Network builders join outdoor optical cables in places that get wet: on strand and poles, on walls, and in chambers that flood. They need a domed fibre splice closure, a sealed housing for the splices that all cables enter at one end. A fitter must be able to open it by hand years later, reach any group of splices without disturbing the others, add more, and close it again.

The cables carry their fibres in loose tubes of 2 to 3 mm, twelve fibres to a tube. Each splice has a protector 2.4 mm across and 40 to 60 mm long. Some tubes pass through uncut and need storage. One cable may be looped in without being cut. The closure hangs from M12 bolts, is strapped to a pole, or lies loose.

It is a middle-priced product: cost matters, but a leak costs more than the housing. The maker moulds plastic housings and has a small sheet-metal shop. There is no money for metal press dies, and assembly is by hand at a bench.

| Need | Target or limit |
|---|---|
| Yearly volume | 4,000 |
| Splices as delivered | 144, in groups of 12 |
| Splices after later additions | 288 or more |
| Branch cables, 10 to 30 mm | 5 or more |
| Looped cable | two legs, each up to 28 mm |
| Bend radius | fibre 25 mm or more; uncut tubes 30 mm or more |
| Closed length | 920 mm at most |
| Closed width, over everything | 420 mm at most |
| Mass without cables | 8 kg at most |
| Leak test, air inside | 0.5 bar |
| Immersion | IP68, 2 m of water |
| Temperature | -40 to +65 °C |
| Opening and closing | no tools; 150 N at the hand at most |
| Side push on the free end of the opened interior | 100 N |

## Design

**What the pressure and the splice count ask for**

Two numbers shape this closure. The first is the leak test. At a seal about 133 mm in radius, 0.5 bar pushes dome and base apart with π × 133² × 0.05 ≈ 2,800 N. The second is growth to 288 splices. With twelve fibres to a tube I want twelve splices to a tray, so that one tube fills one tray. That means 12 trays at delivery and room for at least 24.

**Trays that hang like shingles**

The simplest organiser is a flat pile of trays on one face of a central post. A tray for 2.4 mm protectors comes out 5.2 mm deep, so 24 of them make a pile of 125 mm. With the post in front of it, that reaches past 140 mm from the axis, and the dome would have to grow to suit. I hinge the trays in a column instead, each leaning on the one below. With seats 11.5 mm apart and a tray 5.2 mm thick the lean is 27° (11.5 × sin 27° = 5.2). The stack's depth then stays the same however many trays hang there.

The organiser therefore has two faces. The rear carries eleven hanging trays. The front carries one tray stowed flat, and over it a basket for uncut tubes, coiled round a 36 mm radius mandrel. Each face has five identical groove plates with six seats each. One mould makes 40,000 plates a year, where a single long plate would need a much bigger tool. Hanging trays can use 29 of the rear seats, so with the front tray the closure grows to 30 trays, or 360 splices. The price is access: the basket comes off to reach the front tray, and the trays above the one in work must be lifted. A small wedge plugs into the groove plate and props them.

Tubes end in slotted banks on a routing block at the foot of each face, under sponge pads. Fibres pass round drums of 38 mm radius if they must change sides, run up the edge channels and turn into their seat between short guides. The retaining tabs over the channels are slit, so fibre is laid in and never threaded.

**The post**

The organiser stands on the base as a cantilever about 650 mm high, and a hand may push its end with 100 N. I fold a 25 x 30 mm channel from 3 mm stainless sheet. It deflects about 3 mm. The same section in glass-filled nylon, at some 6,000 MPa, would go over 100 mm. The channel is welded to a 5 mm foot plate held by three M6 screws. In the worst direction one screw holds the push: 65 N·m over 38 mm is 1.7 kN. The foot's arm then sees about 180 MPa and the channel about 80 MPa, below the yield of 304, some 205 MPa. Whether the brass insert holds that in polypropylene needs a pull-out test.

The two back plates are 2 mm aluminium, 184 mm wide. In stainless they would add about 1.8 kg and take the closure past 8 kg.

**Ports that are shut until needed**

Plugs in unused openings are leak paths, so every port is moulded shut and the fitter saws open what is needed. Six round ports are stepped. With the tip cut off, a port passes 27 mm cable; cut above the step, it passes 33 mm. They sit 42° apart on an 86 mm radius, which leaves 11.6 mm between their widest parts for a heat-shrink sleeve. A looped cable cannot use a round port, since its two 28 mm legs are 56 mm wide together. It gets an oval port, 74 x 34 mm inside at its narrow end. Sleeves and cable anchors come as kits with each cable.

**Seal and clamp**

A ring of bolts would hold 2,800 N, but it needs a tool and seldom pulls evenly. I use a V-clamp in two hinged halves, with 20° flanks on flanges and clamp. Without friction the pressure puts only 2,800 × tan 20° / π ≈ 320 N of tension in the ring. Friction and O-ring squeeze raise the pull in the link to an estimated 750 to 1,550 N.

An over-centre lever closes it. Its nose stands in a socket on one half, 28 mm from the pivot, and passes dead centre by 5°, so ring tension keeps it shut. The link is an M6 eye bolt in a cross nut. One turn is 1 mm, and the 10 mm gap between the halves leaves room to take up tolerance and creep.

The O-ring has an 8 mm cord in a 5.7 mm deep groove, and the dome stops on the lands beside it, which sets the squeeze at about 29%. The thick cord is deliberate. If dry flanks hold one side of the dome 0.5 mm off the lands, 8 mm cord keeps 22% squeeze; a 4 mm cord with the same starting squeeze would keep 16%.

**Materials and tools**

Dome and base are UV-stabilised impact copolymer polypropylene, for toughness at -40 °C. The dome is moulded in a split cavity over one long core, with hoop ribs on a 4 mm wall. The base is a straight pull, parted below the seal so that no parting line crosses the groove. Clamp halves and lever are glass-filled nylon, with slides for channel and forks. The organiser's mouldings are ABS, apart from the glass-filled nylon wedge, and all are straight pull; each tab has a window beneath it through which the mould shapes its underside. Sheet parts are laser cut, and only the spine is folded, so no press die is needed. Straps and pads are cut on steel-rule dies. O-ring, screws, washer, inserts, rivets, eye bolt, cross nut and strap keepers are bought.

**Assembly**

Inserts and O-ring go into the base. Spine, foot and back plates are joined and screwed down. Routing blocks and groove plates follow, then retainers and top cap. Trays slide into their lugs, the basket snaps on, and its lid goes in with wedge and fibre pick. Straps close over both faces, and the sling for lifted trays is threaded into the top cap. Dome and clamp go on last; the link is set and the closure is leak tested. The model has no air valve yet, only a seat in the base to drill out for one. A valve must be added for this test, and to let off pressure before the lever is opened.

**Check against the brief**

- Volume, 4,000: the tooling is chosen for it; not costed.
- Splices: met, 12 trays of 12, each with one spare place. Growth: there are seats for 360, though the top cap stops trays in the top two rear seats from lifting fully. At 288, with two tubes joined in each tray, nearly every rear tube slot must hold two tubes; that is to be tested.
- Branch cables: six ports pass up to 33 mm. On a 10 mm cable the sleeve must shrink from 35 mm, which is to be tested. Looped cable: two legs of 32 mm fit; the seal between them is to be tested with the sleeve kit.
- Bend radius: met on drums (38 mm), the sides of the tray islands (just under 30 mm) and mandrel (just under 36 mm). The islands' tips are rounded to only 4 mm, so a fibre pulled tight round them misses 25 mm; they must be reshaped, or guides added that keep fibre off them. The turn between the guides into each seat is to be tested.
- Length: met, 833 mm. Width: met, within a 375 mm circle over lever and hinge.
- Mounting: the dome has two lugs with 13 mm holes for M12 bolts, and two seats for pole straps. The lugs' strength with cables attached has to be worked out.
- Access: for a rear tray only the trays above are moved, for the front tray the basket with its uncut tubes; whether the live fibres in them stay undisturbed is to be tested.
- Mass: met by estimate, 7.2 kg.
- Leak test, immersion and temperature: to be tested. The weak place is the clamp's hinge side, where dry flanks can stop the dome 0.3 to 0.5 mm short of the lands. Squeeze there may fall to about 13% near 0.6 bar, a fifth above the test pressure, until the link is taken up by some four turns. Cold and ageing lower it too.
- Hand force: no tools needed; estimated at 50 to 100 N, to be tested.
- Side push: met in spine and foot plate with the post upright; insert pull-out to be tested. Not met with the post level: the interior's weight, an estimated 3.5 kg, adds some 13 N·m to the 65, and the foot's arm then sees about 215 MPa, just over the yield. The foot plate must be thickened to 6 mm, which brings that to about 150 MPa. The base's floor under the foot has to be worked out before release.

One more trade-off: under ten lifted trays the wedge gives, and the stack sinks by an estimated 6°. It still stays above level. The wedge is not sized for more than ten, so in a closure that has grown the fitter would have to hold part of the stack by hand. At 288 splices up to 22 trays are lifted and splicing needs both hands, so a sling from the top cap shares the load. It is a hook-and-loop strap 16 mm wide and 1.1 m long, folded through one rear slot of the cap. The fitter lays it under the lowest lifted tray, passes it through the other rear slot and presses it back on itself. The way round 22 trays takes about 820 mm of it. With their splices they weigh about 1 kg, and I estimate a pull of 5 N in the strap. Until it is needed, the sling hangs rolled up above the basket. Before release it must be tried with all 22.

design.py (build123d, millimetres) builds the pieces and their assembly, and ends with product, the parts list, where each made piece names the folder of its shop programs. Its other words: bodies: what moves as one, the first standing still; joins: how the copies of a body hold; joints: a tree, each at 0 in the pose drawn; after: joints that move first; holds_by: the pair that keeps a setting, or hand, or load; loose: taken away before the rest moves; stops: copies that meet at the end of a range; followers: pushed along until they touch; order: each copy with the way it comes from, and how far; show: about six seconds of the product at work; comes_out: pulls right out; bends: pressed aside as the other moves; in_place: wound, tied or threaded where it sits; limbs: a latch, tab or flap that bends as part of its piece; yearly: how many are made in a year; spec: the ratings, loads, sizes and flows of such a product; turn: leaves its place by turning; tools: tool points with their payload. Part 1 of 2:

FILE: design.py
from math import atan2, cos, degrees, hypot, radians, sin, tan

from build123d import *


draft = 0.6  # on most moulded walls
wall = 2  # of the organiser's mouldings

# Flanges and seal
flange_r = 146
flange_z = 147  # top of the base's lip
base_lip, dome_lip = 3, 8.5  # flange thickness at the rim
skirt_gap, skirt_play = 0.5, 1  # the dome stops on the lands beside the O-ring, with its skirt clear
wedge_angle = 20  # backs of both flanges, flanks of the clamp
base_wedge_r, dome_wedge_r = 139, 136.5  # where the backs begin: the clamp bears close to the O-ring
step_r, step_h = 141.5, 7
ring_bore, ring_cord = 252, 8  # O-ring of 50 Shore A, stretched 2% into its groove
groove_r, groove_w, groove_depth = 129, 10.4, 5.7  # face groove: 29% squeeze where the lands meet the dome
groove_wall = 3

# Base
base_wall = 3.5
cup_r, cup_floor_z = 120, 127
foot_z = 157  # top of the ribs and bosses
port_circle, port_pitch, port_count = 86, 42, 6
port_d, port_neck_d, port_tip_d = 50, 39, 35  # for cable to 27 through the tip, to 33 when sawn above the step
port_tip_h, port_shoulder_h, port_wall = 44, 62, 2.8
oval_y, oval_size = 78, (86, 46)  # for two cables to 32
hub_r, base_rib, gussets = 52, 2.8, 48
star_r, star_h = 14, 20  # ribs under the floor that tie the ports together
insert_d, insert_l, anchor_hole = 8, 12.7, 4  # blind, for M6 heat-set inserts and the screws of cable anchors
kit_circle, kit_angles, kit_boss_r = 98, (47, 133), 8  # seats that are drilled out for a test valve and an earth stud

# Dome
dome_at, dome_turn = (330, 8), -26
dome_r, dome_top_r, dome_h = 132, 126, 685
dome_corner_z, dome_corner_r, shell = 639, 42, 4
crown_r = 12  # flat for the sprue
rib_pitch, rib_h, band_rib_h, band_w = 34, 5, 2.5, 48
rib_groups = ((32, 3), (148, 11), (536, 3))  # first rib, count
long_ribs, long_rib_h, long_band_h = 4, 4.4, 1.8
hanger_zs, hanger_r, hanger_tip_r = (199, 437), 148, 162
hanger_t, hanger_hole = 4.5, 13  # for M12 bolts, ISO 273 fine

sheet, bend_r = 3, 3
spine_w, spine_d, spine_top, top_tab_w = 25, 30, 805, 17
foot_t, foot_l, foot_out, foot_shift = 5, 23, 13, -3
foot_hole = 6.6  # for M6 screws, ISO 273 medium
spine_z = foot_z + foot_t
foot_screws = [(foot_shift, -spine_d / 2 - foot_out), (spine_w / 2 + foot_out, 0), (foot_shift, spine_d / 2 + foot_out)]
anchor_zs, anchor_d = (237, 276), 4.5  # for M4 screws, ISO 273 medium
rivet_zs, rivet_hole = (345, 495, 633, 771), 4.2
back_w, back_t = 184, 2
screw_hole, screw_pilot = 3.4, 2.3  # tapping screws ST2.9, pilot for 2 mm of aluminium
cap_thread = 3  # M3 in the spine's top tab
face_y = spine_d / 2 + back_t

# Organiser: x across, y up, z out from the back plate
width = 212
block_z, block_h = 308, 152
drum_x, drum_y, drum_r, drum_h = 45, 106, 38, 25.5  # the lowest hanging tray rests on the drums
bridge_w, bar_w = 40, 6
bank_x, bank_y, bank_h = 69, 19, 12
bank_slots, slot_pitch, fin_l = 6, 5, 12.4  # each side of a stud, for loose tubes of 2 to 3
retainer_size = (69.6, 13)
pad_size, pad_r, pad_x = (29, 10, bank_h - wall), 0.5, 20  # foam pads press the tubes on the floor
low_h = 6.5  # of the guides under the swing of the lowest tray
block_screws = [(s * x, y) for s in (1, -1) for x, y in ((68, 50), (24, 122))]
plates, seats, seat_pitch = 5, 6, 11.5
plate_z, plate_h = block_z + block_h, seats * seat_pitch
plate_screws = [(s * 37, plate_h / 2) for s in (1, -1)]
deck_h, edge_h, guide_h, channel_x = 6, 16, 9, 89
channel_ys, channel_tab_w = (14, 38, 49), 5
guide_x, guide_slant = 73.5, -25
slot_x, slot_y, slot_size = 27, -1.5, (6.4, 2.2)  # sockets for the wedge's tongues, beside each seat
hook_x, hook_y, hook_w, hook_barb = 99.6, 22, 6, 0.7  # holes for the basket's hooks
lug_x, lug_w, lug_r, pin_d = 17, 5, 3.9, 4
pin_play, cheek_w = 0.3, 3.8
tine_l, tine_t, tine_catch = 19.5, 2.6, 0.8  # under the tray
hinge_out = deck_h + (pin_d + pin_play) / 2
cap_t, cap_out, cap_r = 3, 29, 18

# Tray: y from its hinge
tray_l, tray_h, tray_floor, tray_wall = 158, 5.2, 1.2, 1.4
tray_draft = 1
coil_at, coil_r = (37.5, 41), 31.5  # wall round the slack
tray_crank = 4  # hinge axis under the floor
keel_y = lug_r - tine_catch + tine_t  # from here the cheeks rise toward the floor
island_x, island_y, island_hole_y = 13.5, 39, 13.5
entry_x, entry_y, recess_x, recess_y, recess_wall = 36, 2.6, 20, 10.1, 1.2  # the wall at the hinge steps back to clear the next seat
splice_d, splice_pitch = 2.4, 5.2  # heat-shrink protectors with a steel rod, 40 to 60 long
splice_ys = [first + k * splice_pitch for first, count in ((86, 11), (147.5, 2)) for k in range(count)]  # twelve and a spare
holder_t, holder_rib_x, holder_clip_x = 1.3, 19.5, 11
clip_w, clip_t, clip_hook, clip_tongue = 4, 0.9, 0.4, 2.5
clip_pinch = 0.15  # a protector keeps its clips sprung by this much
catch_w, catch_h, catch_barb = 8, 1.3, 0.55  # the lid's clips
catches = ((tray_l, 0), (recess_y - recess_wall / 2, 180))  # face of the rim, turn
swing, lift = 104, 115  # until the stowed tray lies on the drums, and a hanging tray meets its plate
rear_trays, first_seat, lean = 11, 1, 27  # they hang tip down, open face out; with the front tray they hold 144 splices

# Basket, lid and tools
basket_z, basket_l, basket_h, basket_x = 434, 228, 28, 94
basket_notch, basket_tab_y, basket_tab_t, mandrel_r = 68, 71, 3.2, 36
lid_z, lid_t = 610, 1.5
lid_out = drum_h + basket_h + lid_t
stud_h, stud_hole, stud_leg, stud_ramp = 6.2, 5.2, 1.1, 0.4
wedge_on_lid = Location((-36, -106), 8)
pick_on_lid = Location((37, -49), 7)
wedge_ends = ((-17, 36, 4.5), (64, 64, 12))  # y, width, height
tongue_l, tongue_play = 20, 0.2  # plugged in under a lifted tray, the wedge holds it at 113 degrees
sleeve_h, sleeve_wall = 6.5, 1.5
pick_t = 3

# Straps
tape, strap_w, spare_w = 1.5, 25, 30
tape_r = 1.5 * tape  # centre line of a fold
spare_z, spare_slant, spare_r = 618, 11, 50
keeper_y, keeper_wall = 14, 2.25
sling_w, sling_x, sling_y = 16, 45, 11  # hangs in a slot of the top cap, to carry lifted trays
sling_zs, sling_roll = (668, 802), 13.5  # rolled up above the basket

clamp_at = (376, 365)
clamp_in, clamp_out, clamp_h, clamp_back = 135, 153, 30, 4.4
channel_fillet = 1.1
clamp_stack = base_lip + skirt_gap + dome_lip
hinge_gap, latch_gap = 1, 5  # on each half; the gap at the latch leaves 10 to take up
clamp_hinge_x, latch_x = -161.5, 162
fork_h, fork_gap = 16, 7.4
knuckle_gap, knuckle_play = 9.4, 0.4  # the seat half's tongue turns between two cheeks of the link half
link_root_y, link_tip_y = 26, 75  # drawn just home on the flanges; two more turns of the link in its nut preload the joint
link_d, link_l, link_eye_d, link_eye_w = 6, 110, 14, 7  # eye bolt DIN 444
link_nut_d = 10
pivot_d, pivot_hole, pivot_grip, eye_r = 6, 6.2, 20, 7.5
nose_throw, nose_r, over_centre = 28, 6, 5  # draws the ring by up to 26; O-ring and preload ask for 22
neck_ws, neck_fillet = (8, 17), 30  # the lever's neck at the nose and at the pivot
handle_w, handle_end, tie_angle, tie_r = 14, 82, 62, 7
handle_r = hypot(latch_x, link_tip_y)


def polar(r, angle):
    return r * cos(radians(angle)), r * sin(radians(angle))


def mirrored(rows):
    """Tabs of the right side, and their twins on the left."""
    return rows + [(-x0, y0, -x1, y1, *rest) for x0, y0, x1, y1, *rest in rows]


def pocket(plan, floor, top, taper=draft):
    """The room under an opening at the top, drafted toward its floor."""
    depth = top - floor
    return [Pos(0, 0, top) * Solid.extrude_taper(f, (0, 0, depth), taper).mirror(Plane.XY) for f in plan.faces()]


def fence(points, radius, thick, height):
    """A drafted wall through points, with rounded corners."""
    with BuildLine() as path:
        FilletPolyline(*points, radius=radius) if radius else Polyline(*points)
    with BuildPart() as part:
        with BuildSketch():
            SlotArc(path.wire(), thick)
        extrude(amount=height, taper=draft)
    return part.part


def tube(r, thick, height):
    with BuildPart() as part:
        with BuildSketch(Plane.XZ):
            slope = height * tan(radians(draft))
            Polygon((r - thick, 0), (r, 0), (r - slope, height), (r - thick + slope, height), align=None)
        revolve()
    return part.part


def tab_plan(rows, root, grow):
    """Rows of x0, y0 on a wall, x1, y1, width, kind: a round-ended "tab", or a bridge to another wall, "slit" or a whole "bar"."""
    with BuildSketch() as plan:
        for x0, y0, x1, y1, w, kind in rows:
            length, w = hypot(x1 - x0, y1 - y0), w + 2 * grow
            end = length + grow - w / 2 if kind == "tab" else length + root
            with Locations(Location((x0, y0), degrees(atan2(y1 - y0, x1 - x0)))):
                with Locations(((end - root) / 2, 0)):
                    Rectangle(end + root, w)
                if kind == "tab":
                    with Locations((end, 0)):
                        Circle(w / 2)
    return plan.sketch


def tabs(rows, under, top):
    """Fibre retaining tabs; the slanting slit lets a fibre be laid in."""
    with BuildPart() as part:
        with BuildSketch(Plane.XY.offset(under)):
            add(tab_plan(rows, 1, 0))
            for x0, y0, x1, y1, w, kind in rows:
                if kind == "slit":
                    with Locations(((x0 + x1) / 2, (y0 + y1) / 2)):
                        Rectangle(1.2, 1.5 * w, rotation=degrees(atan2(y1 - y0, x1 - x0)) + 30, mode=Mode.SUBTRACT)
        extrude(amount=top - under)
    return part.part


def windows(rows, under):
    """The shut-off windows through which the mould reaches the tabs' undersides."""
    return [Solid.extrude_taper(f, (0, 0, under), draft) for f in tab_plan(rows, 0.5, 0.5).faces()]


def stud(height, leg=1.45, ramp=0):
    """A split snap stud with barbs of 0.4, for a square hole. With a ramp under its barbs it lets go when pulled, without one when pinched."""
    with BuildPart() as part:
        with BuildSketch(Plane.XZ):
            Polygon((2.35 - leg, 0), (2.35, 0), (2.5, height), (3, height + ramp), (3, height + ramp + 0.4), (2.45, height + 2.2), (2.5 - leg, height + 2.2), align=None)
            mirror(about=Plane.YZ)
        extrude(amount=3, both=True)
        with BuildSketch():
            Rectangle(8, 5)
        extrude(amount=height + 3, taper=draft, mode=Mode.INTERSECT)
    return part.part


def stud_windows(height):
    return windows(mirrored([(2.5, 0, 3.5, 0, 5, "slit")]), height)


def make_dome():
    slope = tan(radians(wedge_angle))
    root_z = dome_lip + (flange_r - dome_wedge_r) * slope
    bore, rebate = step_r + skirt_play, step_h - skirt_gap
    radius = lambda z: dome_r + (dome_top_r - dome_r) * (z - root_z) / (dome_corner_z - root_z)
    hoops = [(first + k * rib_pitch, rib_h) for first, count in rib_groups for k in range(count)]
    bands = [first - band_w for first, _ in rib_groups[1:]]  # seats for pole straps
    hoops += [(z + k * band_w / 3, band_rib_h) for z in bands for k in (1, 2)]
    with BuildPart() as dome:
        with BuildSketch(Plane.XZ):
            with BuildLine():
                Polyline((dome_top_r, dome_corner_z), (dome_r, root_z), (dome_wedge_r, root_z - 0.1), (flange_r, dome_lip), (flange_r, 0), (bore + 0.8, 0), (bore + 0.1, 1.5), (bore, rebate - 1), (bore - 1, rebate), (dome_r - shell, rebate), (dome_top_r - shell, dome_corner_z))
                for inset in (0, shell):
                    corner = CenterArc((dome_top_r - dome_corner_r, dome_corner_z), dome_corner_r - inset, 0, 84.5)
                    TangentArc((crown_r, dome_h - inset), corner @ 1, tangent=(1, 0))
                Polyline((crown_r, dome_h), (0, dome_h), (0, dome_h - shell), (crown_r, dome_h - shell))
            make_face()
            for z, h in hoops:
                with Locations((radius(z) - 1, z)):
                    Polygon((0, -1.9), (h, -1.3), (h + 1, -0.6), (h + 1, 0.6), (h, 1.3), (0, 1.9), align=None)
        revolve()
        # Lengthwise ribs, lowered across the bands, run out on the shoulder
        with BuildPart(mode=Mode.PRIVATE) as rib:
            with BuildSketch(Plane.XZ):
                ends = (rib_groups[0][0], bands[0], bands[0] + band_w, bands[1], bands[1] + band_w, dome_corner_z - 8)
                for z0, z1, h in zip(ends, ends[1:], (long_rib_h, long_band_h) * 3):
                    Polygon((radius(z0) - 2.5, z0), (radius(z0) + h, z0), (radius(z1) + h, z1 - 0.5), (radius(z1) - 2.5, z1), align=None)
                Polygon((radius(z1) - 2.5, z1), (radius(z1) + h, z1 - 0.5), (dome_top_r - 3, dome_corner_z + 14), (dome_top_r - 5, dome_corner_z + 14), align=None)
            extrude(amount=1.5, both=True)
        with PolarLocations(0, long_ribs):
            add(rib.part)
        # Hanger lugs
        with BuildSketch(Plane.XZ):
            for z in hanger_zs:
                root, half = radius(z), 1.5 * rib_pitch + 2.5
                with BuildSketch(mode=Mode.PRIVATE) as lug:
                    Polygon((root - 2, z - half), (root + 6, z - half), (hanger_tip_r, z - 20), (hanger_tip_r, z + 20), (root + 6, z + half), (root - 2, z + half), align=None)
                    fillet(lug.vertices().group_by(Axis.X)[-1], 10)
                add(lug.sketch)
                with Locations((hanger_r, z)):
                    Circle(hanger_hole / 2, mode=Mode.SUBTRACT)
        extrude(amount=hanger_t / 2, both=True)
    return dome.part


def port(inset):
    """A stepped round port, moulded shut; with an inset, its bore."""
    tip, neck, r = port_tip_d / 2 - inset, port_neck_d / 2 - inset, port_d / 2 - inset
    top = cup_floor_z + (1 if inset else -1)
    with BuildPart() as part:
        with BuildSketch(Plane.XZ) as section:
            Polygon((0, inset), (tip - 0.8, inset), (tip, port_tip_h + inset), (neck, port_tip_h + inset), (r - 1.2, port_shoulder_h + inset / 3), (r, top), (0, top), align=None)
            fillet(section.vertices().group_by(Axis.Y)[0].sort_by(Axis.X)[-1], 5.5 - inset)
            fillet(section.vertices().group_by(Axis.Y)[-2], 25 - inset)
        revolve()
    return part.part


def make_base():
    z, outer, thick = flange_z, cup_r + base_wall, base_wall
    under, groove_z, land = z - base_lip, z + step_h - groove_depth, groove_r + groove_w
    back_z, depth = under - (flange_r - base_wedge_r) * tan(radians(wedge_angle)), foot_z - cup_floor_z
    first = -90 - port_pitch * (port_count - 1) / 2
    with BuildPart() as base:
        with BuildSketch(Plane.XZ):
            Polygon((0, cup_floor_z), (cup_r - 3, cup_floor_z), (cup_r - 0.5, cup_floor_z + 2.5), (cup_r, foot_z), (cup_r + 3, foot_z), (outer, z + step_h),
                    (groove_r - 0.1, z + step_h), (groove_r, groove_z), (land, groove_z), (land + 0.1, z + step_h), (step_r - 1.1, z + step_h), (step_r - 0.1, z + step_h - 1), (step_r, z),
                    (flange_r - 0.1, z), (flange_r, under), (base_wedge_r, back_z), (land - 0.7, groove_z - thick), (groove_r - groove_wall + 0.2, groove_z - thick), (groove_r - groove_wall, z + step_h - thick),
                    (outer, z + step_h - thick), (outer - 0.5, cup_floor_z), (cup_r - 1, cup_floor_z - thick), (0, cup_floor_z - thick), align=None)
        revolve()
        with BuildPart(mode=Mode.PRIVATE) as gusset:  # under the flange
            with BuildSketch(Plane.XZ):
                Polygon((outer - 2, z - 14), (clamp_in - 2, back_z - 2), (base_wedge_r + 1, back_z + 0.7), (base_wedge_r, groove_z - 1), (groove_r - 1, groove_z - 1), (groove_r - 1, z + step_h - 2), (outer - 2, z + step_h - 2), align=None)
            extrude(amount=2, both=True)
            with BuildSketch(mode=Mode.PRIVATE) as blade:
                Rectangle(2 * flange_r, 2.4)
            add(pocket(blade.sketch, z - 15, z + step_h), mode=Mode.INTERSECT)
        with PolarLocations(0, gussets, 180 / gussets):
            add(gusset.part)
        with BuildPart(mode=Mode.PRIVATE) as star:
            ends = [(first + port_pitch * k, port_circle - port_d / 2) for k in range(port_count)] + [(90, oval_y - oval_size[1] / 2)]
            add([tube(star_r, base_rib, star_h), *[fence((polar(star_r - 1.3, a), polar(r + 3, a)), 0, base_rib, star_h) for a, r in ends]])
            with Locations([polar(kit_circle, a) for a in kit_angles]):
                add(tube(kit_boss_r, base_rib, kit_boss_r))
        add(star.part.mirror(Plane.XY.offset((cup_floor_z - thick) / 2)))
        # Ports
        with PolarLocations(port_circle, port_count, first, port_pitch * port_count):
            add(port(0))
            add(port(port_wall), mode=Mode.SUBTRACT)
        for inset, mode in ((0, Mode.ADD), (thick, Mode.SUBTRACT)):
            with BuildSketch(mode=Mode.PRIVATE) as oval:
                with Locations((0, oval_y)):
                    SlotOverall(oval_size[0] - 2 * inset, oval_size[1] - 2 * inset)
            add(pocket(oval.sketch, inset, cup_floor_z + (1 if inset else -1), 1), mode=mode)
        # Ribs between the ports, a ring round the hub, and bosses for the spine and the cable anchors
        angles = [first + port_pitch * (k + 0.5) for k in range(-1, port_count) if 2 * k + 2 != port_count]
        lines = [(polar(hub_r - 1.4, a), polar(cup_r + 1, a)) for a in angles] + [((x, -hub_r + 1.7), (x, -cup_r - 1)) for x in (-5.5, 5.5)]
        lines += [((x, 2.5 - hub_r), (x, hub_r - 2.5)) for x in (0, 2 - spine_w / 2)] + [((1 - hub_r, 0), (hub_r - 1.5, 0))]  # under the foot and its heel
        anchors = [polar(hub_r, first + port_pitch * k) for k in range(port_count)]
        with BuildPart(mode=Mode.PRIVATE) as ribs:
            add([tube(hub_r, base_rib, depth), *[fence(line, 0, base_rib, depth) for line in lines]])
            Cone(3, 2.7, depth, align=(Align.CENTER, Align.CENTER, Align.MIN))  # leads the melt from the sprue to the floor
            for spots, d, boss in ((foot_screws, insert_d, 4), (anchors, anchor_hole, 2.5)):
                with Locations(spots):
                    Cone(d / 2 + boss + 0.3, d / 2 + boss, depth, align=(Align.CENTER, Align.CENTER, Align.MIN))
                with Locations([(x, y, depth) for x, y in spots]):  # blind, so that they cannot leak
                    Cylinder(d / 2, 2 * (insert_l + 2), mode=Mode.SUBTRACT)
                    Cone(d / 2 - 0.4, d / 2 - 0.1, depth - 1, align=(Align.CENTER, Align.CENTER, Align.MAX), mode=Mode.SUBTRACT)
        with Locations((0, 0, cup_floor_z)):
            add(ribs.part)
    return base.part


def make_spine():
    """A channel, open to the left, with a tab bent in at the top."""
    r, length = bend_r + sheet, spine_top - spine_z
    with BuildPart() as spine:
        with BuildSketch() as section:
            Rectangle(spine_w, spine_d)
            fillet(section.vertices().group_by(Axis.X)[-1], r)
            with BuildSketch(mode=Mode.SUBTRACT) as inside:
                with Locations((-sheet, 0)):
                    Rectangle(spine_w, spine_d - 2 * sheet)
                fillet(inside.vertices().group_by(Axis.X)[-1], bend_r)
        extrude(amount=length - r - 1)
        with Locations(Location((spine_w / 2 - sheet, 0, length), (0, 180, 0))):
            add(bent_tab(spine_w - 2 * sheet))
        with Locations((0, 0, length)):
            Cylinder(cap_thread / 2, 4 * sheet, mode=Mode.SUBTRACT)
        for zs, d in ((anchor_zs, anchor_d), (rivet_zs, rivet_hole)):
            with Locations([(0, 0, z - spine_z) for z in zs]):
                Cylinder(d / 2, 2 * spine_d, rotation=(90, 0, 0), mode=Mode.SUBTRACT)
    return spine.part


def bent_tab(length):
    r = bend_r + sheet
    with BuildPart() as part:
        with BuildSketch(Plane.XZ) as section:
            Polygon((-sheet, r + 1), (-sheet, 0), (length, 0), (length, sheet), (0, sheet), (0, r + 1), align=None)
            fillet(section.vertices().sort_by_distance((-sheet, 0))[0], r)
            fillet(section.vertices().sort_by_distance((0, sheet))[0], bend_r)
        extrude(amount=top_tab_w / 2, both=True)
        fillet(part.edges().filter_by(Axis.Z).group_by(Axis.X)[-1], 3)
    return part.part


def make_foot_plate():
    with BuildPart() as foot:
        with BuildSketch() as plan:
            Rectangle(spine_w, spine_d + 2 * foot_l)
            Rectangle(spine_w / 2 + foot_l, spine_d, align=(Align.MIN, Align.CENTER))
            fillet(plan.vertices(), 3)
            with Locations(foot_screws):
                Circle(foot_hole / 2, mode=Mode.SUBTRACT)
        extrude(amount=foot_t)
    return foot.part


def face_screws():
    """Places of the screws of one face, y from the floor."""
    return [(x, block_z + y) for x, y in block_screws] + [(x, plate_z + k * plate_h + y) for k in range(plates) for x, y in plate_screws]


def make_back_plate():
    with BuildPart() as plate:
        with BuildSketch():
            with Locations((0, spine_top)):
                RectangleRounded(back_w, spine_top - block_z - 25, 5, align=(Align.CENTER, Align.MAX))
            with Locations(face_screws()):
                Circle(screw_pilot / 2, mode=Mode.SUBTRACT)
            with Locations([(0, z) for z in rivet_zs]):
                Circle(rivet_hole / 2, mode=Mode.SUBTRACT)
        extrude(amount=back_t)
    return plate.part


drum_tabs = mirrored([(drum_x + drum_r - wall, drum_y - 2, drum_x + 21, drum_y - 2, 6, "tab"), (drum_x - drum_r + wall, drum_y - 2, drum_x - 21, drum_y - 2, 6, "tab")])
high_tabs = mirrored([(74, 84, width / 2 - wall, 84, 7, "slit"), (13, 58.5, 24.5, 74.5, 8, "slit")]) + [(-11, 120, 11, 120, 6, "slit")]
low_tabs = mirrored([(13, block_h - wall, 13, 135, 7, "tab"), (drum_x, block_h - wall, drum_x, drum_y + drum_r - 0.5, 6, "slit"), (87, 132, 97, 132, 4, "tab"), (87, 139, 97, 139, 4, "tab")])


def bridge_plan():
    with BuildSketch() as plan:
        Polygon((bridge_w / 2, 0), (bridge_w / 2, 54), (6, 63), (-6, 63), (-bridge_w / 2, 54), (-bridge_w / 2, 0), align=None)
    return plan.sketch


def block_hollows():
    """The bridge's hollow, open at its end for the strap, and the insides of the hubs."""
    with BuildPart() as part:
        with BuildSketch():
            add(bridge_plan())
            offset(amount=-wall, kind=Kind.INTERSECTION)
            Rectangle(bridge_w - 2 * wall, 10)
            with Locations((drum_x, drum_y), (-drum_x, drum_y)):
                Circle(9)
        extrude(amount=drum_h - wall, taper=draft)
    return part.solids()


def block_windows():
    studs = [Pos(s * bank_x, bank_y) * w for s in (1, -1) for w in stud_windows(bank_h + wall + 0.05)]
    return windows(high_tabs, drum_h - wall) + windows(low_tabs, low_h - 1.5) + studs

def make_routing_block():
    with BuildPart() as block:
        with BuildSketch() as floor:
            Rectangle(width, block_h, align=(Align.CENTER, Align.MIN))
            fillet(floor.vertices().group_by(Axis.Y)[0], 1)
            with Locations((26, 0), (-26, 0)):
                Rectangle(10, 8, mode=Mode.SUBTRACT)
            with Locations((98, 49), (-98, 49)):  # tie holes
                Circle(screw_hole / 2, mode=Mode.SUBTRACT)
        extrude(amount=wall)
        add(block_windows(), mode=Mode.SUBTRACT)
        with BuildPart(mode=Mode.PRIVATE) as side:
            x = (width - wall) / 2
            add(fence([(x, 3), (x, 102)], 0, wall, drum_h))
            add(fence([(x, 114), (x, block_h - 2)], 0, wall, edge_h))
            add(fence([(86, 129.5), (86, 141.5)], 0, wall, low_h))
            add(fence([(0, block_h - 1.2), (58, block_h - 1.2), (76, 143)], 30, wall, low_h))
            add(fence([(bridge_w / 2 - 0.8, 51), (2 * bank_x - x, 46), (2 * bank_x - x, 2)], 12, wall, bank_h))
            with BuildSketch():  # two rows of fins, with room for the pads between them
                with Locations([(bank_x + s * (6 + k * slot_pitch), bank_y) for s in (1, -1) for k in range(bank_slots)]), GridLocations(0, 2 * bank_y - 2 - fin_l, 1, 2):
                    Rectangle(1.8, fin_l)
            extrude(amount=bank_h, taper=draft)
            with Locations((bank_x, bank_y)):
                add(stud(bank_h + wall + 0.05))
                Box(2, 4.6, wall + 2.5, align=(Align.CENTER, Align.CENTER, Align.MIN))  # stiffens the stud's legs
            mirror(about=Plane.YZ)
        add(side.part)
        extrude(bridge_plan(), drum_h, taper=draft)
        # Drums, each with a slit hub
        with BuildSketch() as drums:
            with Locations((drum_x, drum_y), (-drum_x, drum_y)):
                Circle(drum_r)
        extrude(amount=drum_h, taper=draft)
        add(tabs(high_tabs, drum_h - wall, drum_h))
        add(tabs(low_tabs, low_h - 1.5, low_h))
        with Locations((drum_x, drum_y, wall), (-drum_x, drum_y, wall)):
            Cone(drum_r - wall - 0.2, drum_r - wall, drum_h - wall, align=(Align.CENTER, Align.CENTER, Align.MIN), mode=Mode.SUBTRACT)
            Cone(11.2, 11, drum_h - wall, align=(Align.CENTER, Align.CENTER, Align.MIN))
        add(windows(drum_tabs, drum_h - wall) + block_hollows(), mode=Mode.SUBTRACT)
        add(tabs(drum_tabs, drum_h - wall, drum_h))
        with BuildSketch(Plane.XY.offset(drum_h)):
            with Locations((drum_x + 2, drum_y + 1)):
                Circle(4)
            with Locations((drum_x - 4.5, drum_y - 4)):
                Rectangle(11, 1.6, rotation=-50)
            mirror(about=Plane.YZ)
            with Locations((0, bar_w)):
                Rectangle(strap_w + 2, 3.5, align=(Align.CENTER, Align.MIN))
        extrude(amount=-wall, mode=Mode.SUBTRACT)
        with Locations(block_screws):
            Cylinder(screw_hole / 2, 2 * wall, mode=Mode.SUBTRACT)
    return block.part


def make_tube_retainer():
    length, w = retainer_size
    with BuildPart() as retainer:
        with BuildSketch():
            RectangleRounded(length, w, 1)
        extrude(amount=wall, taper=2)
        Box(stud_hole, stud_hole, 2 * wall, mode=Mode.SUBTRACT)
        with BuildSketch(Plane.XY.offset(wall)):  # stiffening ribs
            with GridLocations(0, w - 1.8, 1, 2):
                Rectangle(length - 2, 1.4)
        extrude(amount=3, taper=2)
        with BuildSketch(Plane.XY.offset(wall)):  # finger ribs
            with Locations((18.5, 0), (-18.5, 0)), GridLocations(slot_pitch, 0, bank_slots, 1):
                Rectangle(1.4, w - 2)
        extrude(amount=1.5, taper=2)
    return retainer.part


def make_tube_pad():
    with BuildPart() as pad:
        with BuildSketch():
            RectangleRounded(*pad_size[:2], pad_r)
        extrude(amount=pad_size[2])
    return pad.part


seat_ys = [(k + 0.5) * seat_pitch for k in range(seats)]
channel_tabs = mirrored([(channel_x + 1, y, width / 2 - wall, y, channel_tab_w, "slit") for y in channel_ys])
slots = [(x, y + slot_y) for x in (slot_x, -slot_x) for y in seat_ys]
guide_tabs = mirrored([(57.5, y - 1.8, 57.5, y - 5.1, 2.4, "tab") for y in seat_ys])


def deck(inset):
    """The raised middle of a groove plate, ramped toward the guides; with an inset, its hollow."""
    with BuildPart() as part:
        for z, w in ((0, 107 - 3 * inset), (deck_h - inset, 92 - 0.5 * inset)):
            with BuildSketch(Plane.XY.offset(z)):
                with Locations((0, plate_h / 2)):
                    Rectangle(w, plate_h - 0.2 - 2 * inset - z / 40)
        loft(ruled=True)
    return part.part


def plate_hollow():
    """Room under the deck for the rivet heads, with the bores of the hinge lugs."""
    with BuildPart() as part:
        add(deck(wall))
        with Locations(plate_screws):
            Cone(4.8, 5.2, deck_h, align=(Align.CENTER, Align.CENTER, Align.MIN), mode=Mode.SUBTRACT)
        with BuildSketch(mode=Mode.PRIVATE) as collars:  # they take the wedge's tongues down to the back plate
            with Locations(slots):
                Rectangle(12, 5)
        add(pocket(collars.sketch, 0, deck_h), mode=Mode.SUBTRACT)
        bore = (pin_d + pin_play) / 2
        with BuildSketch(Plane.YZ.offset(-lug_x), Plane.YZ.offset(lug_x)):
            with Locations([(y, hinge_out) for y in seat_ys]):
                Circle(bore)
                Polygon((-bore, 0), (-bore - 0.1, -5), (bore + 0.1, -5), (bore, 0), align=None)
        extrude(amount=lug_w / 2 + 0.1, both=True)
    return part.solids()


def plate_windows():
    return windows(channel_tabs, edge_h - 1.5) + windows(guide_tabs, guide_h - 1.2)


def make_groove_plate():
    with BuildPart() as lug:
        with BuildSketch(Plane.YZ):
            with Locations((0, hinge_out)):
                Circle(lug_r)
                Polygon((-lug_r, 0), (-lug_r - 0.1, -3), (lug_r + 0.1, -3), (lug_r, 0), align=None)
        extrude(amount=lug_w / 2, both=True)
    with BuildPart() as side:
        with BuildSketch():  # guides that turn each fibre toward its seat
            with Locations([(0, y) for y in seat_ys]):
                Polygon((54.5, -2.3), (66, -0.6), (66, 0.6), (54.5, 2.3), align=None)
                with Locations(Location((guide_x, -1), guide_slant)):
                    Polygon((-6.5, -0.6), (0, -3.4), (6.5, -0.6), (6.5, 0.6), (0, 3.4), (-6.5, 0.6), align=None)
                with Locations(Location((guide_x + 10, -1.5), 2 * guide_slant)):
                    Rectangle(8, 1.5)
        extrude(amount=guide_h, taper=draft)
        with BuildSketch(mode=Mode.PRIVATE) as eyes:
            with Locations([Location((guide_x, y - 1), guide_slant) for y in seat_ys]):
                Polygon((-4, 0), (0, -1.9), (4, 0), (0, 1.9), align=None)
        add(pocket(eyes.sketch, wall, guide_h), mode=Mode.SUBTRACT)
        with BuildSketch():  # edge channel
            with Locations(((width - wall) / 2, plate_h / 2)):
                Rectangle(wall, plate_h - 0.2)
        extrude(amount=edge_h - 4, taper=draft)
        with BuildSketch():
            with Locations([(x, y) for x in (channel_x, (width - wall) / 2) for y in channel_ys]):
                Rectangle(wall, channel_tab_w + 1.5)
        extrude(amount=edge_h, taper=draft)
        mirror(about=Plane.YZ)
    with BuildPart() as plate:
        with Locations((0, plate_h / 2, wall / 2)):
            Box(width, plate_h - 0.2, wall)
        add(plate_windows(), mode=Mode.SUBTRACT)
        with BuildSketch():
            with Locations((95, 0), (-95, 0)):  # notches at the seam
                Rectangle(6, 8)
            with Locations((hook_x + 1.8, hook_y), (-hook_x - 1.8, hook_y)):
                Rectangle(3.6, hook_w + 0.6)
        extrude(amount=wall, mode=Mode.SUBTRACT)
        add([deck(0), side.part, tabs(channel_tabs, edge_h - 1.5, edge_h), tabs(guide_tabs, guide_h - 1.2, guide_h)])
        with Locations([(x, y) for x in (lug_x, -lug_x) for y in seat_ys]):
            add(lug.part)
        add(plate_hollow(), mode=Mode.SUBTRACT)
        with BuildSketch():
            with Locations(slots):
                Rectangle(*slot_size)
        extrude(amount=deck_h, taper=-draft, mode=Mode.SUBTRACT)
        with Locations([(x, y, wall) for x, y in plate_screws]):
            Cone(3.4, 3.6, deck_h - wall, align=(Align.CENTER, Align.CENTER, Align.MIN), mode=Mode.SUBTRACT)
            Cylinder(screw_hole / 2, 2 * wall, mode=Mode.SUBTRACT)
    return plate.part


def make_top_cap():
    with BuildPart() as cap:
        with BuildSketch():
            RectangleRounded(width, 2 * (face_y + cap_out), cap_r)
        extrude(amount=cap_t, taper=draft)
        fillet(cap.edges().group_by(Axis.Z)[-1], 1.5)
        with BuildSketch(mode=Mode.PRIVATE) as keys:  # between the back plates
            with GridLocations(64, 0, 2, 1):
                Rectangle(wall, spine_d - 0.3)
        add(pocket(keys.sketch, -8, 0))
        with BuildSketch():
            with GridLocations(2 * sling_x, 2 * (face_y + sling_y), 2, 2):  # for the sling
                SlotOverall(20, 5)
            Circle(screw_hole / 2)
        extrude(amount=cap_t, mode=Mode.SUBTRACT)
    return cap.part


def tray_plan():
    with BuildSketch() as plan:
        corners = ((80, 5, 38), (89, 75, 150), (66, tray_l, 48))  # x, y, radius
        Polygon(*[(x, y) for x, y, _ in corners], *[(-x, y) for x, y, _ in corners[::-1]], align=None)
        for _, y, r in corners:
            fillet([v for v in plan.vertices() if abs(v.Y - y) < 0.01], r)
    return plan.sketch


recess_line = [(43, entry_y), (entry_x, entry_y), (recess_x, recess_y), (-recess_x, recess_y), (-entry_x, entry_y), (-43, entry_y)]


def recess_plan():
    with BuildSketch() as plan:
        with BuildLine():
            FilletPolyline(*recess_line, radius=12)
            Polyline(recess_line[-1], (0, -10), recess_line[0])
        make_face()
    return plan.sketch


def island_plan(inset):
    with BuildSketch() as lens:
        for x, mode in ((19, Mode.ADD), (-19, Mode.INTERSECT)):
            with Locations((x, 0)):
                Circle(30 - inset, mode=mode)
        fillet([v for v in lens.vertices() if abs(v.X) < 0.01], 4 - inset)
    with BuildSketch() as plan:
        with Locations((island_x, island_y), (-island_x, island_y)):
            add(lens.sketch)
    return plan.sketch


tray_tabs = mirrored([(69.2, 119.6, 50, 108, 8, "tab"), (47, 78, 62, 89, 7, "tab"), (47, 78, 30, 65.5, 7, "tab"), (59.2, 19.3, 49, 29.5, 6, "tab"), (44, 6.4, 44, 13, 4, "tab"),
                      (24.1, 38, 68.2, 38, 7, "slit"), (69.3, 45, 83.6, 45, 6, "slit"), (64.7, 129.1, 69.6, 133.2, 6, "slit"),
                      (46.2, 5, 46.2, 2.4, 2.8, "tab"), (30.3, 5.9, 32.7, 11, 4, "tab")])  # the last two are lips over the fibre entries
tray_tabs += [(0, 79.3, 0, 64, 7, "tab"), (0, 11.5, 0, 19.5, 5, "tab"), (-7.5, 54, 7.5, 54, 4, "slit"), (-7.5, 24, 7.5, 24, 4, "slit")]


def tray_hollows():
    """The insides of the islands, and the notches under the rim for the lid's clips."""
    islands = [Solid.extrude_taper(f, (0, 0, tray_h - tray_floor), draft) for f in island_plan(tray_wall).faces()]
    return islands + [Pos(0, y) * Box(catch_w + 1, 1.6, 2 * catch_h, mode=Mode.PRIVATE) for y, _ in catches]


clip_spots = [(x, y + splice_d / 2 - clip_pinch) for x in (holder_clip_x, -holder_clip_x) for y in splice_ys]
clip_nose_z = tray_floor + splice_d / 2 + 0.9


def tray_windows():
    hooks = [(x, y - 0.9, x, y - 0.4, clip_w, "bar") for x, y in clip_spots]
    return windows(tray_tabs, tray_h - 1) + windows(hooks, clip_nose_z)


def splice_clip():
    """An upright on a tongue of the floor; its hook lies on the protector and gives as that is pressed in."""
    with BuildPart() as clip:
        with BuildSketch(Plane.YZ):
            Polygon((0.05, 0), (clip_tongue + 0.5, 0), (clip_tongue + 0.5, tray_floor), (clip_t + 0.3, tray_floor), (clip_t + 0.05, tray_floor + 0.3), (clip_t, tray_h - 0.6), (0.3, tray_h - 0.6),
                    (-clip_hook, clip_nose_z + 0.2), (-clip_hook, clip_nose_z), (0.03, tray_floor + splice_d / 2 + 0.1), align=None)
        extrude(amount=clip_w / 2, both=True)
    return clip.part


def make_splice_tray():
    with BuildPart() as rim:
        extrude(tray_plan(), tray_h, taper=tray_draft)
        with BuildSketch(mode=Mode.PRIVATE) as inside:
            add(tray_plan())
            offset(amount=-tray_wall + 0.1)
            Rectangle(2 * (entry_x + 3), 2 * recess_y)  # fibre entries beside the hinge
        add(pocket(inside.sketch, -1, tray_h, tray_draft), mode=Mode.SUBTRACT)
    with BuildPart() as tray:
        extrude(tray_plan(), tray_floor, taper=tray_draft)
        with Locations((0, entry_y, 0)):
            Box(2 * recess_line[0][0], 3, tray_floor, align=(Align.CENTER, Align.MIN, Align.MIN))
        with BuildSketch():
            add(recess_plan())
            with Locations(clip_spots), Locations((0, clip_tongue)):  # windows that free the clips
                Rectangle(clip_w + 2, clip_tongue + 1.4, align=(Align.CENTER, Align.MAX))
            with Locations([(s * x, y) for s in (1, -1) for x, y in ((19, tray_l - 2.2), (15, 81.6), (33, 81.6))]):
                Rectangle(7, 1.4)
        extrude(amount=tray_floor, mode=Mode.SUBTRACT)
        add(tray_windows(), mode=Mode.SUBTRACT)
        add([rim.part, fence(recess_line, 12, recess_wall, tray_h), fence([(77, 100), (62, 143), (-62, 143), (-77, 100)], 40, tray_wall, tray_h),
             fence([(62, 72), (46, 80), (-46, 80), (-62, 72)], 25, tray_wall, tray_h)])
        with BuildSketch():
            with Locations(coil_at):
                SlotArc(Edge.make_circle(coil_r, start_angle=-62, end_angle=57), tray_wall)
            mirror(about=Plane.YZ)
            with Locations([Location((0, y), turn) for y, turn in catches]), Locations((0, -1.3)):  # the rim is thicker at the lid's catches
                Rectangle(catch_w + 4, 1.6)
        extrude(amount=tray_h, taper=tray_draft)
        extrude(island_plan(0), tray_h, taper=tray_draft)
        add(tabs(tray_tabs, tray_h - 1, tray_h))
        add(tray_hollows(), mode=Mode.SUBTRACT)
        with Locations((0, island_y, tray_h)), GridLocations(2 * island_x, 2 * island_hole_y, 2, 2):
            Cylinder(2.5, 2 * tray_floor, mode=Mode.SUBTRACT)
        # Holder: each protector lies straight against two ribs, under the hooks of two clips
        with BuildSketch():
            with Locations([(x, y - (splice_d + holder_t) / 2) for x in (holder_rib_x, -holder_rib_x) for y in splice_ys]):
                Rectangle(6, holder_t)
        extrude(amount=tray_h - 1, taper=tray_draft)
        with Locations(clip_spots):
            add(splice_clip())
        # Hinge: both pins slide into their lugs from the left and turn freely; the tine snaps in behind
        keel = [(keel_y, -tray_crank - 0.1), (15, 0)]
        for x in (lug_x, -lug_x):
            cheek = Plane.YZ.offset(x - lug_w / 2 - pin_play)
            with BuildSketch(cheek):
                Polygon((0, -tray_crank - pin_d / 2), *keel, (15, tray_floor), (5, tray_floor), (-1, -tray_crank + 1.7), align=None)
            extrude(amount=-cheek_w)
            with BuildSketch(cheek.offset(-cheek_w)):
                with Locations((0, -tray_crank)):
                    Circle(pin_d / 2)
            extrude(amount=cheek_w + lug_w + 1)
        tip_x, tine_y = -lug_x + lug_w / 2 + pin_play, lug_r - tine_catch
        with BuildSketch(Plane.YZ.offset(tip_x + tine_l)):
            Polygon((tine_y, -tray_crank - 0.4), *keel, (tine_y, 0), align=None)
        extrude(amount=3)
        with Locations((tip_x, tine_y, -tray_crank)):
            Box(tine_l + 1, tine_t, 3, align=Align.MIN)
    return tray.part


basket_tabs = mirrored([(basket_x - 1, basket_l / 2 + s * basket_tab_y, 60, basket_l / 2 + s * basket_tab_y, 14, "tab") for s in (1, -1)])
tie_loop = [(0, spare_z - basket_z - 16, 0, spare_z - basket_z + 16, 6, "bar")]  # holds the short strap
lid_pegs = [(x, -island_y - island_hole_y) for x in (island_x, -island_x)]
end_tabs = ((0, 1, lid_t + 2 * tape + 3), (basket_l, -1, lid_t + tape))  # wall, way in, rise over the rim


def end_tab_plan(y, way, grow):
    with BuildSketch() as plan:
        with Locations(Location((0, y + way * 1.5), 90 - 90 * way)):
            Polygon((28 + grow, 0), (21 + grow, 23 + grow), (-21 - grow, 23 + grow), (-28 - grow, 0), align=None)
    return plan.face()


def basket_windows():
    return windows(basket_tabs, basket_h - basket_tab_t) + windows(tie_loop, wall + tape) + [Solid.extrude_taper(end_tab_plan(y, way, 0.6), (0, 0, basket_h + rise - wall), draft) for y, way, rise in end_tabs]


hook_places = [Location((s * hook_x, plate_z + k * plate_h + hook_y - basket_z), 90 - 90 * s) for s in (1, -1) for k in (0, 2)]


def basket_hook():
    """A leg that stands on a groove plate, with a barb through it; a firm pull frees it."""
    with BuildPart() as hook:
        with BuildSketch(mode=Mode.PRIVATE) as leg:
            with Locations((1.6, 0)):
                Rectangle(2.2, hook_w + 3)
        add(pocket(leg.sketch, wall - drum_h, 0))
        with BuildSketch(Plane.XZ):
            Polygon((0.4, 0), (0.1, -drum_h), (-hook_barb, -drum_h - 0.6), (-hook_barb, -drum_h - 1), (0.6, -drum_h - 4), (2.1, -drum_h - 4), (2.4, 0), align=None)
        extrude(amount=hook_w / 2, both=True)
    return hook.part


def make_basket():
    middle = Plane.XZ.offset(-basket_l / 2)
    with BuildPart() as walls:
        add(fence([(basket_x, (basket_l - basket_notch) / 2 - 1), (basket_x, 24), (width / 2 - 2, 3)], 40, 2.2, basket_h))
        with BuildSketch(Plane.YZ):  # the side walls fall toward the corners
            Polygon((0, 5), (26, basket_h), (0, basket_h), align=None)
        extrude(amount=width, mode=Mode.SUBTRACT)
        mirror(about=Plane.YZ)
        add(fence([(62, 10), (46, 1.2), (-46, 1.2), (-62, 10)], 35, 2.2, basket_h))
        mirror(about=middle)
    with BuildPart() as basket:
        with BuildSketch():
            with Locations((0, basket_l / 2)):
                RectangleRounded(width, basket_l, 3)
                with GridLocations(width, 0, 2, 1):
                    RectangleRounded(56, basket_notch, 3, mode=Mode.SUBTRACT)
                for x, y, length in ((basket_x + 4.5, 69, 13), (basket_x + 4.5, 55, 5), (basket_x + 8, 88, 11)):  # the longest lie over the hooks' barbs
                    with GridLocations(2 * x, 2 * y, 2, 2):
                        Rectangle(3, length, mode=Mode.SUBTRACT)
        extrude(amount=wall)
        add(walls.part)
        for y, way, rise in end_tabs:
            with BuildSketch():
                with Locations((0, y + way * 1.2)):
                    Rectangle(56, 2.2)
            extrude(amount=basket_h + rise, taper=draft)
        add(basket_windows(), mode=Mode.SUBTRACT)
        add([tabs(basket_tabs, basket_h - basket_tab_t, basket_h), tabs(tie_loop, wall + tape, 2 * wall + tape)])
        with Locations((0, spare_z - basket_z, wall + tape / 2)), GridLocations(0, 34.6, 1, 2):
            Box(6, wall, 2 * wall + tape)
        for y, way, rise in end_tabs:
            extrude(Pos(0, -way, basket_h + rise - wall) * end_tab_plan(y, way, 0), wall, dir=(0, 0, 1))
        with BuildSketch(mode=Mode.PRIVATE) as slot:  # the strap passes under the lower tab
            Rectangle(strap_w + 0.5, 10)
        add(pocket(slot.sketch, basket_h + lid_t, basket_h + 10), mode=Mode.SUBTRACT)
        with Locations((0, basket_l / 2)):  # keeps the coils to their bend radius
            add(tube(mandrel_r, 2.2, basket_h))
        with Locations([(x, lid_z - basket_z + y) for x, y in lid_pegs]):  # sockets for the lid's pegs, inside the mandrel
            add(tube(4.7, 2.6, basket_h))
        with Locations(hook_places):
            add(basket_hook())
    return basket.part


def lid_windows():
    return [place * w for place in (wedge_on_lid, pick_on_lid) for w in stud_windows(lid_t + stud_h + stud_ramp)]


def lid_hollows():
    """Under the wedge's pad, and in the sleeves that cover its tongues."""
    with BuildPart() as part:
        with BuildSketch():
            add(pad_plan())
            offset(amount=-sleeve_wall)
            with Locations([(x, wedge_ends[1][0] + 0.1) for x in (slot_x, -slot_x)]):
                Rectangle(slot_size[0] + 0.4, tongue_l + 0.2, align=(Align.CENTER, Align.MIN))
        extrude(amount=sleeve_h - sleeve_wall, taper=draft)
    return [wedge_on_lid * hollow for hollow in part.solids()]


catch_places = [Location((0, -y), turn + 180) for y, turn in catches]


def lid_clip():
    """It hangs from a bar that twists, and catches in a notch under the tray's rim."""
    barb_z = catch_h - tray_h - 0.05
    with BuildPart() as clip:
        with BuildSketch(Plane.YZ):
            Polygon((0.1, 0), (0.05, barb_z), (-catch_barb, barb_z), (-catch_barb, barb_z - 0.3), (0.4, 0.1 - tray_h), (1.3, 0.1 - tray_h), (1.4, 0), align=None)
        extrude(amount=catch_w / 2, both=True)
    return clip.part


def pad_plan():
    with BuildSketch() as plan:
        y, w, _ = wedge_ends[0]
        with Locations((0, y - 0.3)):
            Rectangle(w, 23, align=(Align.CENTER, Align.MAX))
        fillet(plan.vertices().group_by(Axis.Y)[0], 12)
    return plan.sketch


def make_tray_lid():
    """As it hangs in the basket, hinge side up."""
    with BuildPart() as holders:
        with Locations(wedge_on_lid, pick_on_lid):
            add(stud(lid_t + stud_h, stud_leg, stud_ramp))
        with BuildSketch():
            with Locations(wedge_on_lid):
                add(pad_plan())
                with Locations([(x, wedge_ends[1][0] + 1.3) for x in (slot_x, -slot_x)]):
                    Rectangle(slot_size[0] + 0.4 + 2 * sleeve_wall, tongue_l + 0.4, align=(Align.CENTER, Align.MIN))
        extrude(amount=sleeve_h, taper=draft)
        with BuildSketch():  # rests under the pick
            with Locations(pick_on_lid), Locations((0, 10), (0, -10), (0, -70)):
                Rectangle(7, 1.4)
        extrude(amount=lid_t + stud_h - pick_t - 0.05, taper=draft)
    with BuildPart() as lid:
        with BuildSketch():
            add(tray_plan(), rotation=180)
            add(recess_plan(), rotation=180, mode=Mode.SUBTRACT)
            with Locations(catch_places):
                Rectangle(strap_w - 1, 3.2)
                with Locations((0, -0.65)):
                    Rectangle(strap_w - 5, 1.5, mode=Mode.SUBTRACT)
        extrude(amount=lid_t)
        add(lid_windows(), mode=Mode.SUBTRACT)
        add(holders.part)
        add(lid_hollows(), mode=Mode.SUBTRACT)
        with Locations(wedge_on_lid), Locations((0, -24, 6), (0, -33, 6)):
            Cylinder(1.75, 3, mode=Mode.SUBTRACT)
        with Locations(catch_places):
            add(lid_clip())
        with Locations([(x, y, -1.5) for x, y in lid_pegs]):  # they locate it in the tray's islands
            Cone(2.3, 2.4, 3)
            Cone(1.2, 1.1, 3, mode=Mode.SUBTRACT)
    return lid.part


def wedge_body(inset):
    """With an inset, its hollow."""
    (y0, w0, h0), (y1, w1, h1) = wedge_ends
    with BuildPart() as part:
        with BuildSketch():
            with BuildLine():
                Line((-w0 / 2, y0), (w0 / 2, y0))
                SagittaArc((w0 / 2, y0), (w1 / 2, y1), 2)
                Line((w1 / 2, y1), (-w1 / 2, y1))
                SagittaArc((-w1 / 2, y1), (-w0 / 2, y0), 2)
            make_face()
            if inset:
                offset(amount=-inset)
        extrude(amount=h1, taper=draft)
        split(bisect_by=Plane((0, y0, h0 - inset), x_dir=(1, 0, 0), z_dir=(0, h0 - h1, y1 - y0)), keep=Keep.BOTTOM)
    return part.part


def make_tray_wedge():
    with BuildPart() as wedge:
        add(wedge_body(0))
        add(wedge_body(wall), mode=Mode.SUBTRACT)
        with Locations([(x, wedge_ends[1][0] - 1) for x in (slot_x, -slot_x)]):  # tongues for the slots of a groove plate
            Box(slot_size[0] - tongue_play, tongue_l + 1, slot_size[1] - tongue_play, align=(Align.CENTER, Align.MIN, Align.MIN))
        with BuildSketch():
            Rectangle(stud_hole, stud_hole)
            with Locations((0, 40)):
                SlotOverall(17, 14, rotation=90)
        extrude(amount=20, mode=Mode.SUBTRACT)
        with Locations((0, 0, stud_h - 0.05)):  # flat for the barbs
            Box(11, 9, 3, align=(Align.CENTER, Align.CENTER, Align.MIN), mode=Mode.SUBTRACT)
    return wedge.part

def make_fibre_pick():
    with BuildPart() as pick:
        with BuildSketch():
            with Locations((0, 2)):
                SlotOverall(34, 22, rotation=90)
            with Locations((0, 16)):
                Circle(7)
        extrude(amount=pick_t, taper=2)
        with BuildSketch():
            Polygon((-4, -88), (4, -88), (3.5, -24), (8, -10), (-8, -10), (-3.5, -24), align=None)
        extrude(amount=pick_t, taper=2)
        with BuildSketch():
            Rectangle(stud_hole, stud_hole)
            with Locations((0, 17)):
                Circle(1.75)
            with Locations((0, -88)):  # fork that pushes a fibre under a tab
                SlotOverall(8, 2, rotation=90)
        extrude(amount=pick_t, mode=Mode.SUBTRACT)
    return pick.part


# Centre lines of the hook-and-loop straps: height, and distance out from the back plate
tip_z = plate_z + seat_ys[first_seat] - tray_l * cos(radians(lean)) + tray_crank * sin(radians(lean))
tip_out = hinge_out + (tray_l + 1.6) * sin(radians(lean)) + (tray_crank + tray_h + lid_t) * cos(radians(lean)) + tape / 2
stack_top = tip_z + (rear_trays - 1) * seat_pitch + 2
tail_out = drum_h + keeper_wall + tape / 2
fold_z = block_z + keeper_y + 10
bar_near, bar_far = block_z - tape / 2 + 0.2, block_z + bar_w + tape / 2 + 0.05
bar_loop = [(fold_z - 4, tail_out), (bar_far, tail_out), (bar_far, drum_h - 4), (bar_near, drum_h - 4), (bar_near, tail_out + tape + 0.1), (fold_z, tail_out + tape + 0.1)]
front_path = bar_loop + [(basket_z - 0.5, lid_out + tape / 2), (514, lid_out + tape / 2)]
rear_path = bar_loop + [(tip_z - 0.1, tip_out), (stack_top, tip_out)]
cap_top = spine_top + cap_t + tape / 2
top_path = [(471, lid_out + 1.5 * tape), (basket_z + basket_l + 0.5, lid_out + 1.5 * tape), (cap_top, cap_out + tape / 2),
            (cap_top, -2 * face_y - cap_out - 0.4), (stack_top + 0.8, -2 * face_y - tip_out - tape), (stack_top - 60, -2 * face_y - tip_out - tape)]
spare_half = [(20, wall + tape / 2), (60, basket_h - basket_tab_t - tape / 2), (86, basket_h - basket_tab_t - tape / 2)]
spare_path = [(-y, z) for y, z in spare_half[::-1]] + spare_half
# The sling is folded round the cap's rear rim, runs over the cap and hangs in a flat roll at the front
layer = tape + 0.1
sling_slot, sling_out = -2 * face_y - sling_y, cap_out + tape / 2 + 0.3
rim_z, rim_out = spine_top - tape / 2 - 0.5, -2 * face_y - cap_out - 1.5
sling_path = [(cap_top + layer, sling_slot + 25), (cap_top + layer, rim_out), (rim_z, rim_out), (rim_z, sling_slot), (cap_top, sling_slot), (cap_top, sling_out)]
sling_path += [point for p in (0, layer, 2 * layer) for point in (
    (sling_zs[0] + p, sling_out + p), (sling_zs[0] + p, sling_out + sling_roll - p),
    (sling_zs[1] - p, sling_out + sling_roll - p), (sling_zs[1] - p, sling_out + p + layer))]
sling_path += [(sling_zs[0] + 3 * layer + 8, sling_out + 3 * layer)]


def strap(path, w=strap_w, radius=tape_r):
    with BuildPart() as part:
        with BuildSketch(Plane.YZ):
            with BuildLine():
                FilletPolyline(*path, radius=radius)
            trace(line_width=tape)
        extrude(amount=w / 2, both=True)
    return part.part


def make_front_strap():
    return strap(front_path)


def make_rear_strap():
    return strap(rear_path)


def make_top_strap():
    with BuildPart() as part:
        add(strap(top_path))
        with Locations((0, cap_top, -face_y)):
            Cylinder(screw_hole / 2, 2 * tape, rotation=(90, 0, 0), mode=Mode.SUBTRACT)
    return part.part


def make_spare_strap():
    return strap(spare_path, spare_w, spare_r)


def make_sling_strap():
    return strap(sling_path, sling_w)


def make_strap_keeper():
    with BuildPart() as keeper:
        with BuildSketch(Plane.XZ):
            RectangleRounded(strap_w + 1 + 2 * keeper_wall, 2 * (tape + keeper_wall), 2)
            Rectangle(strap_w + 1, 2 * tape + 0.1, mode=Mode.SUBTRACT)
        extrude(amount=3, both=True)
    return keeper.part


def fork_slot(y0, y1, gap=fork_gap):
    """Room for the link or the hinge's tongue between two cheeks; it opens outward for its side core."""
    with BuildPart() as slot:
        with BuildSketch(Plane.YZ.offset(clamp_in - 10)):
            with Locations(((y0 + y1) / 2, 0)):
                RectangleRounded(y1 - y0, gap - 0.6, 1)
        extrude(amount=120, taper=-draft)
    return slot.part


ring_slot_ys, lever_slot_ys = (latch_gap - 1, link_tip_y), (link_root_y, link_tip_y + link_eye_d / 2 + 1)


def knuckle_slot():
    return Rot(0, 0, 180) * fork_slot(-50, 12, knuckle_gap)


def fork(plan, ys):
    with BuildPart() as part:
        extrude(plan, fork_h / 2, dir=(0, 0, 1), taper=draft)
        mirror(about=Plane.XY)
        add(fork_slot(*ys), mode=Mode.SUBTRACT)
    return part.part


def knuckle(height):
    """The hinge's eye, tied to the ring by a gusset."""
    with BuildPart() as part:
        with BuildSketch():
            with Locations((clamp_hinge_x, 0)):
                Circle(eye_r)
                SlotCenterPoint((-13, -3), (-21, -4), 3.4)  # heel: stops the opening
            Polygon((clamp_hinge_x - eye_r + 0.5, hinge_gap + 1), (-flange_r, hinge_gap + 1), polar(flange_r, 162), align=None)
        extrude(amount=height / 2, taper=draft)
        mirror(about=Plane.XY)
    return part.part


def half_ring(lug, hinge):
    """Half of the V-clamp, with its share of the latch and of the hinge."""
    flank = lambda r: clamp_stack / 2 + (flange_r - r) * tan(radians(wedge_angle))
    with BuildPart() as half:
        with BuildSketch(Plane.XZ):
            Polygon((clamp_in, 0), (clamp_out, 0), (clamp_out - 0.2, clamp_h / 2 - 6.5), (clamp_in + 1, clamp_h / 2), (clamp_in, clamp_h / 2), align=None)
            mirror(about=Plane.XZ)
        revolve(revolution_arc=180)
        split(bisect_by=Plane.XZ.offset(-hinge_gap), keep=Keep.BOTTOM)
        add([fork(lug, ring_slot_ys), hinge])
        with BuildSketch(Plane.XZ) as channel:
            Polygon(*[(r, s * flank(r)) for r, s in ((clamp_in - 1, -1), (clamp_out - clamp_back, -1), (clamp_out - clamp_back, 1), (clamp_in - 1, 1))], align=None)
            fillet(channel.vertices().group_by(Axis.X)[-1], channel_fillet)
        revolve(mode=Mode.SUBTRACT)
        with Locations((clamp_in, 0)):
            Box(2 * clamp_h, 2 * latch_gap, 2 * clamp_h, mode=Mode.SUBTRACT)
        with Locations((clamp_hinge_x, 0)):
            Cylinder(pivot_hole / 2, clamp_h, mode=Mode.SUBTRACT)
    return half.part


def make_clamp_link_half():
    with BuildSketch() as lug:
        Polygon((clamp_out - 3, latch_gap + 1), (latch_x + 6, link_root_y - 7), (latch_x + 4, link_root_y + 8.5), polar(clamp_out - 3, 24), align=None)
        with Locations((latch_x, link_root_y)):
            Circle(link_nut_d)
    with BuildPart() as cheeks:
        add(knuckle(fork_h))
        with BuildSketch():
            with Locations((clamp_hinge_x, 0)):
                Circle(eye_r)
        extrude(amount=(pivot_grip - knuckle_play) / 2, both=True, taper=draft)
        add(knuckle_slot(), mode=Mode.SUBTRACT)
    with BuildPart() as half:
        add(half_ring(lug.sketch, cheeks.part))
        with Locations((latch_x, link_root_y)):
            Cylinder(link_nut_d / 2 + 0.1, clamp_h, mode=Mode.SUBTRACT)
    return half.part


lever_pivot = Vector(latch_x, link_tip_y)
nose = lever_pivot + Vector(polar(nose_throw, over_centre - 90))
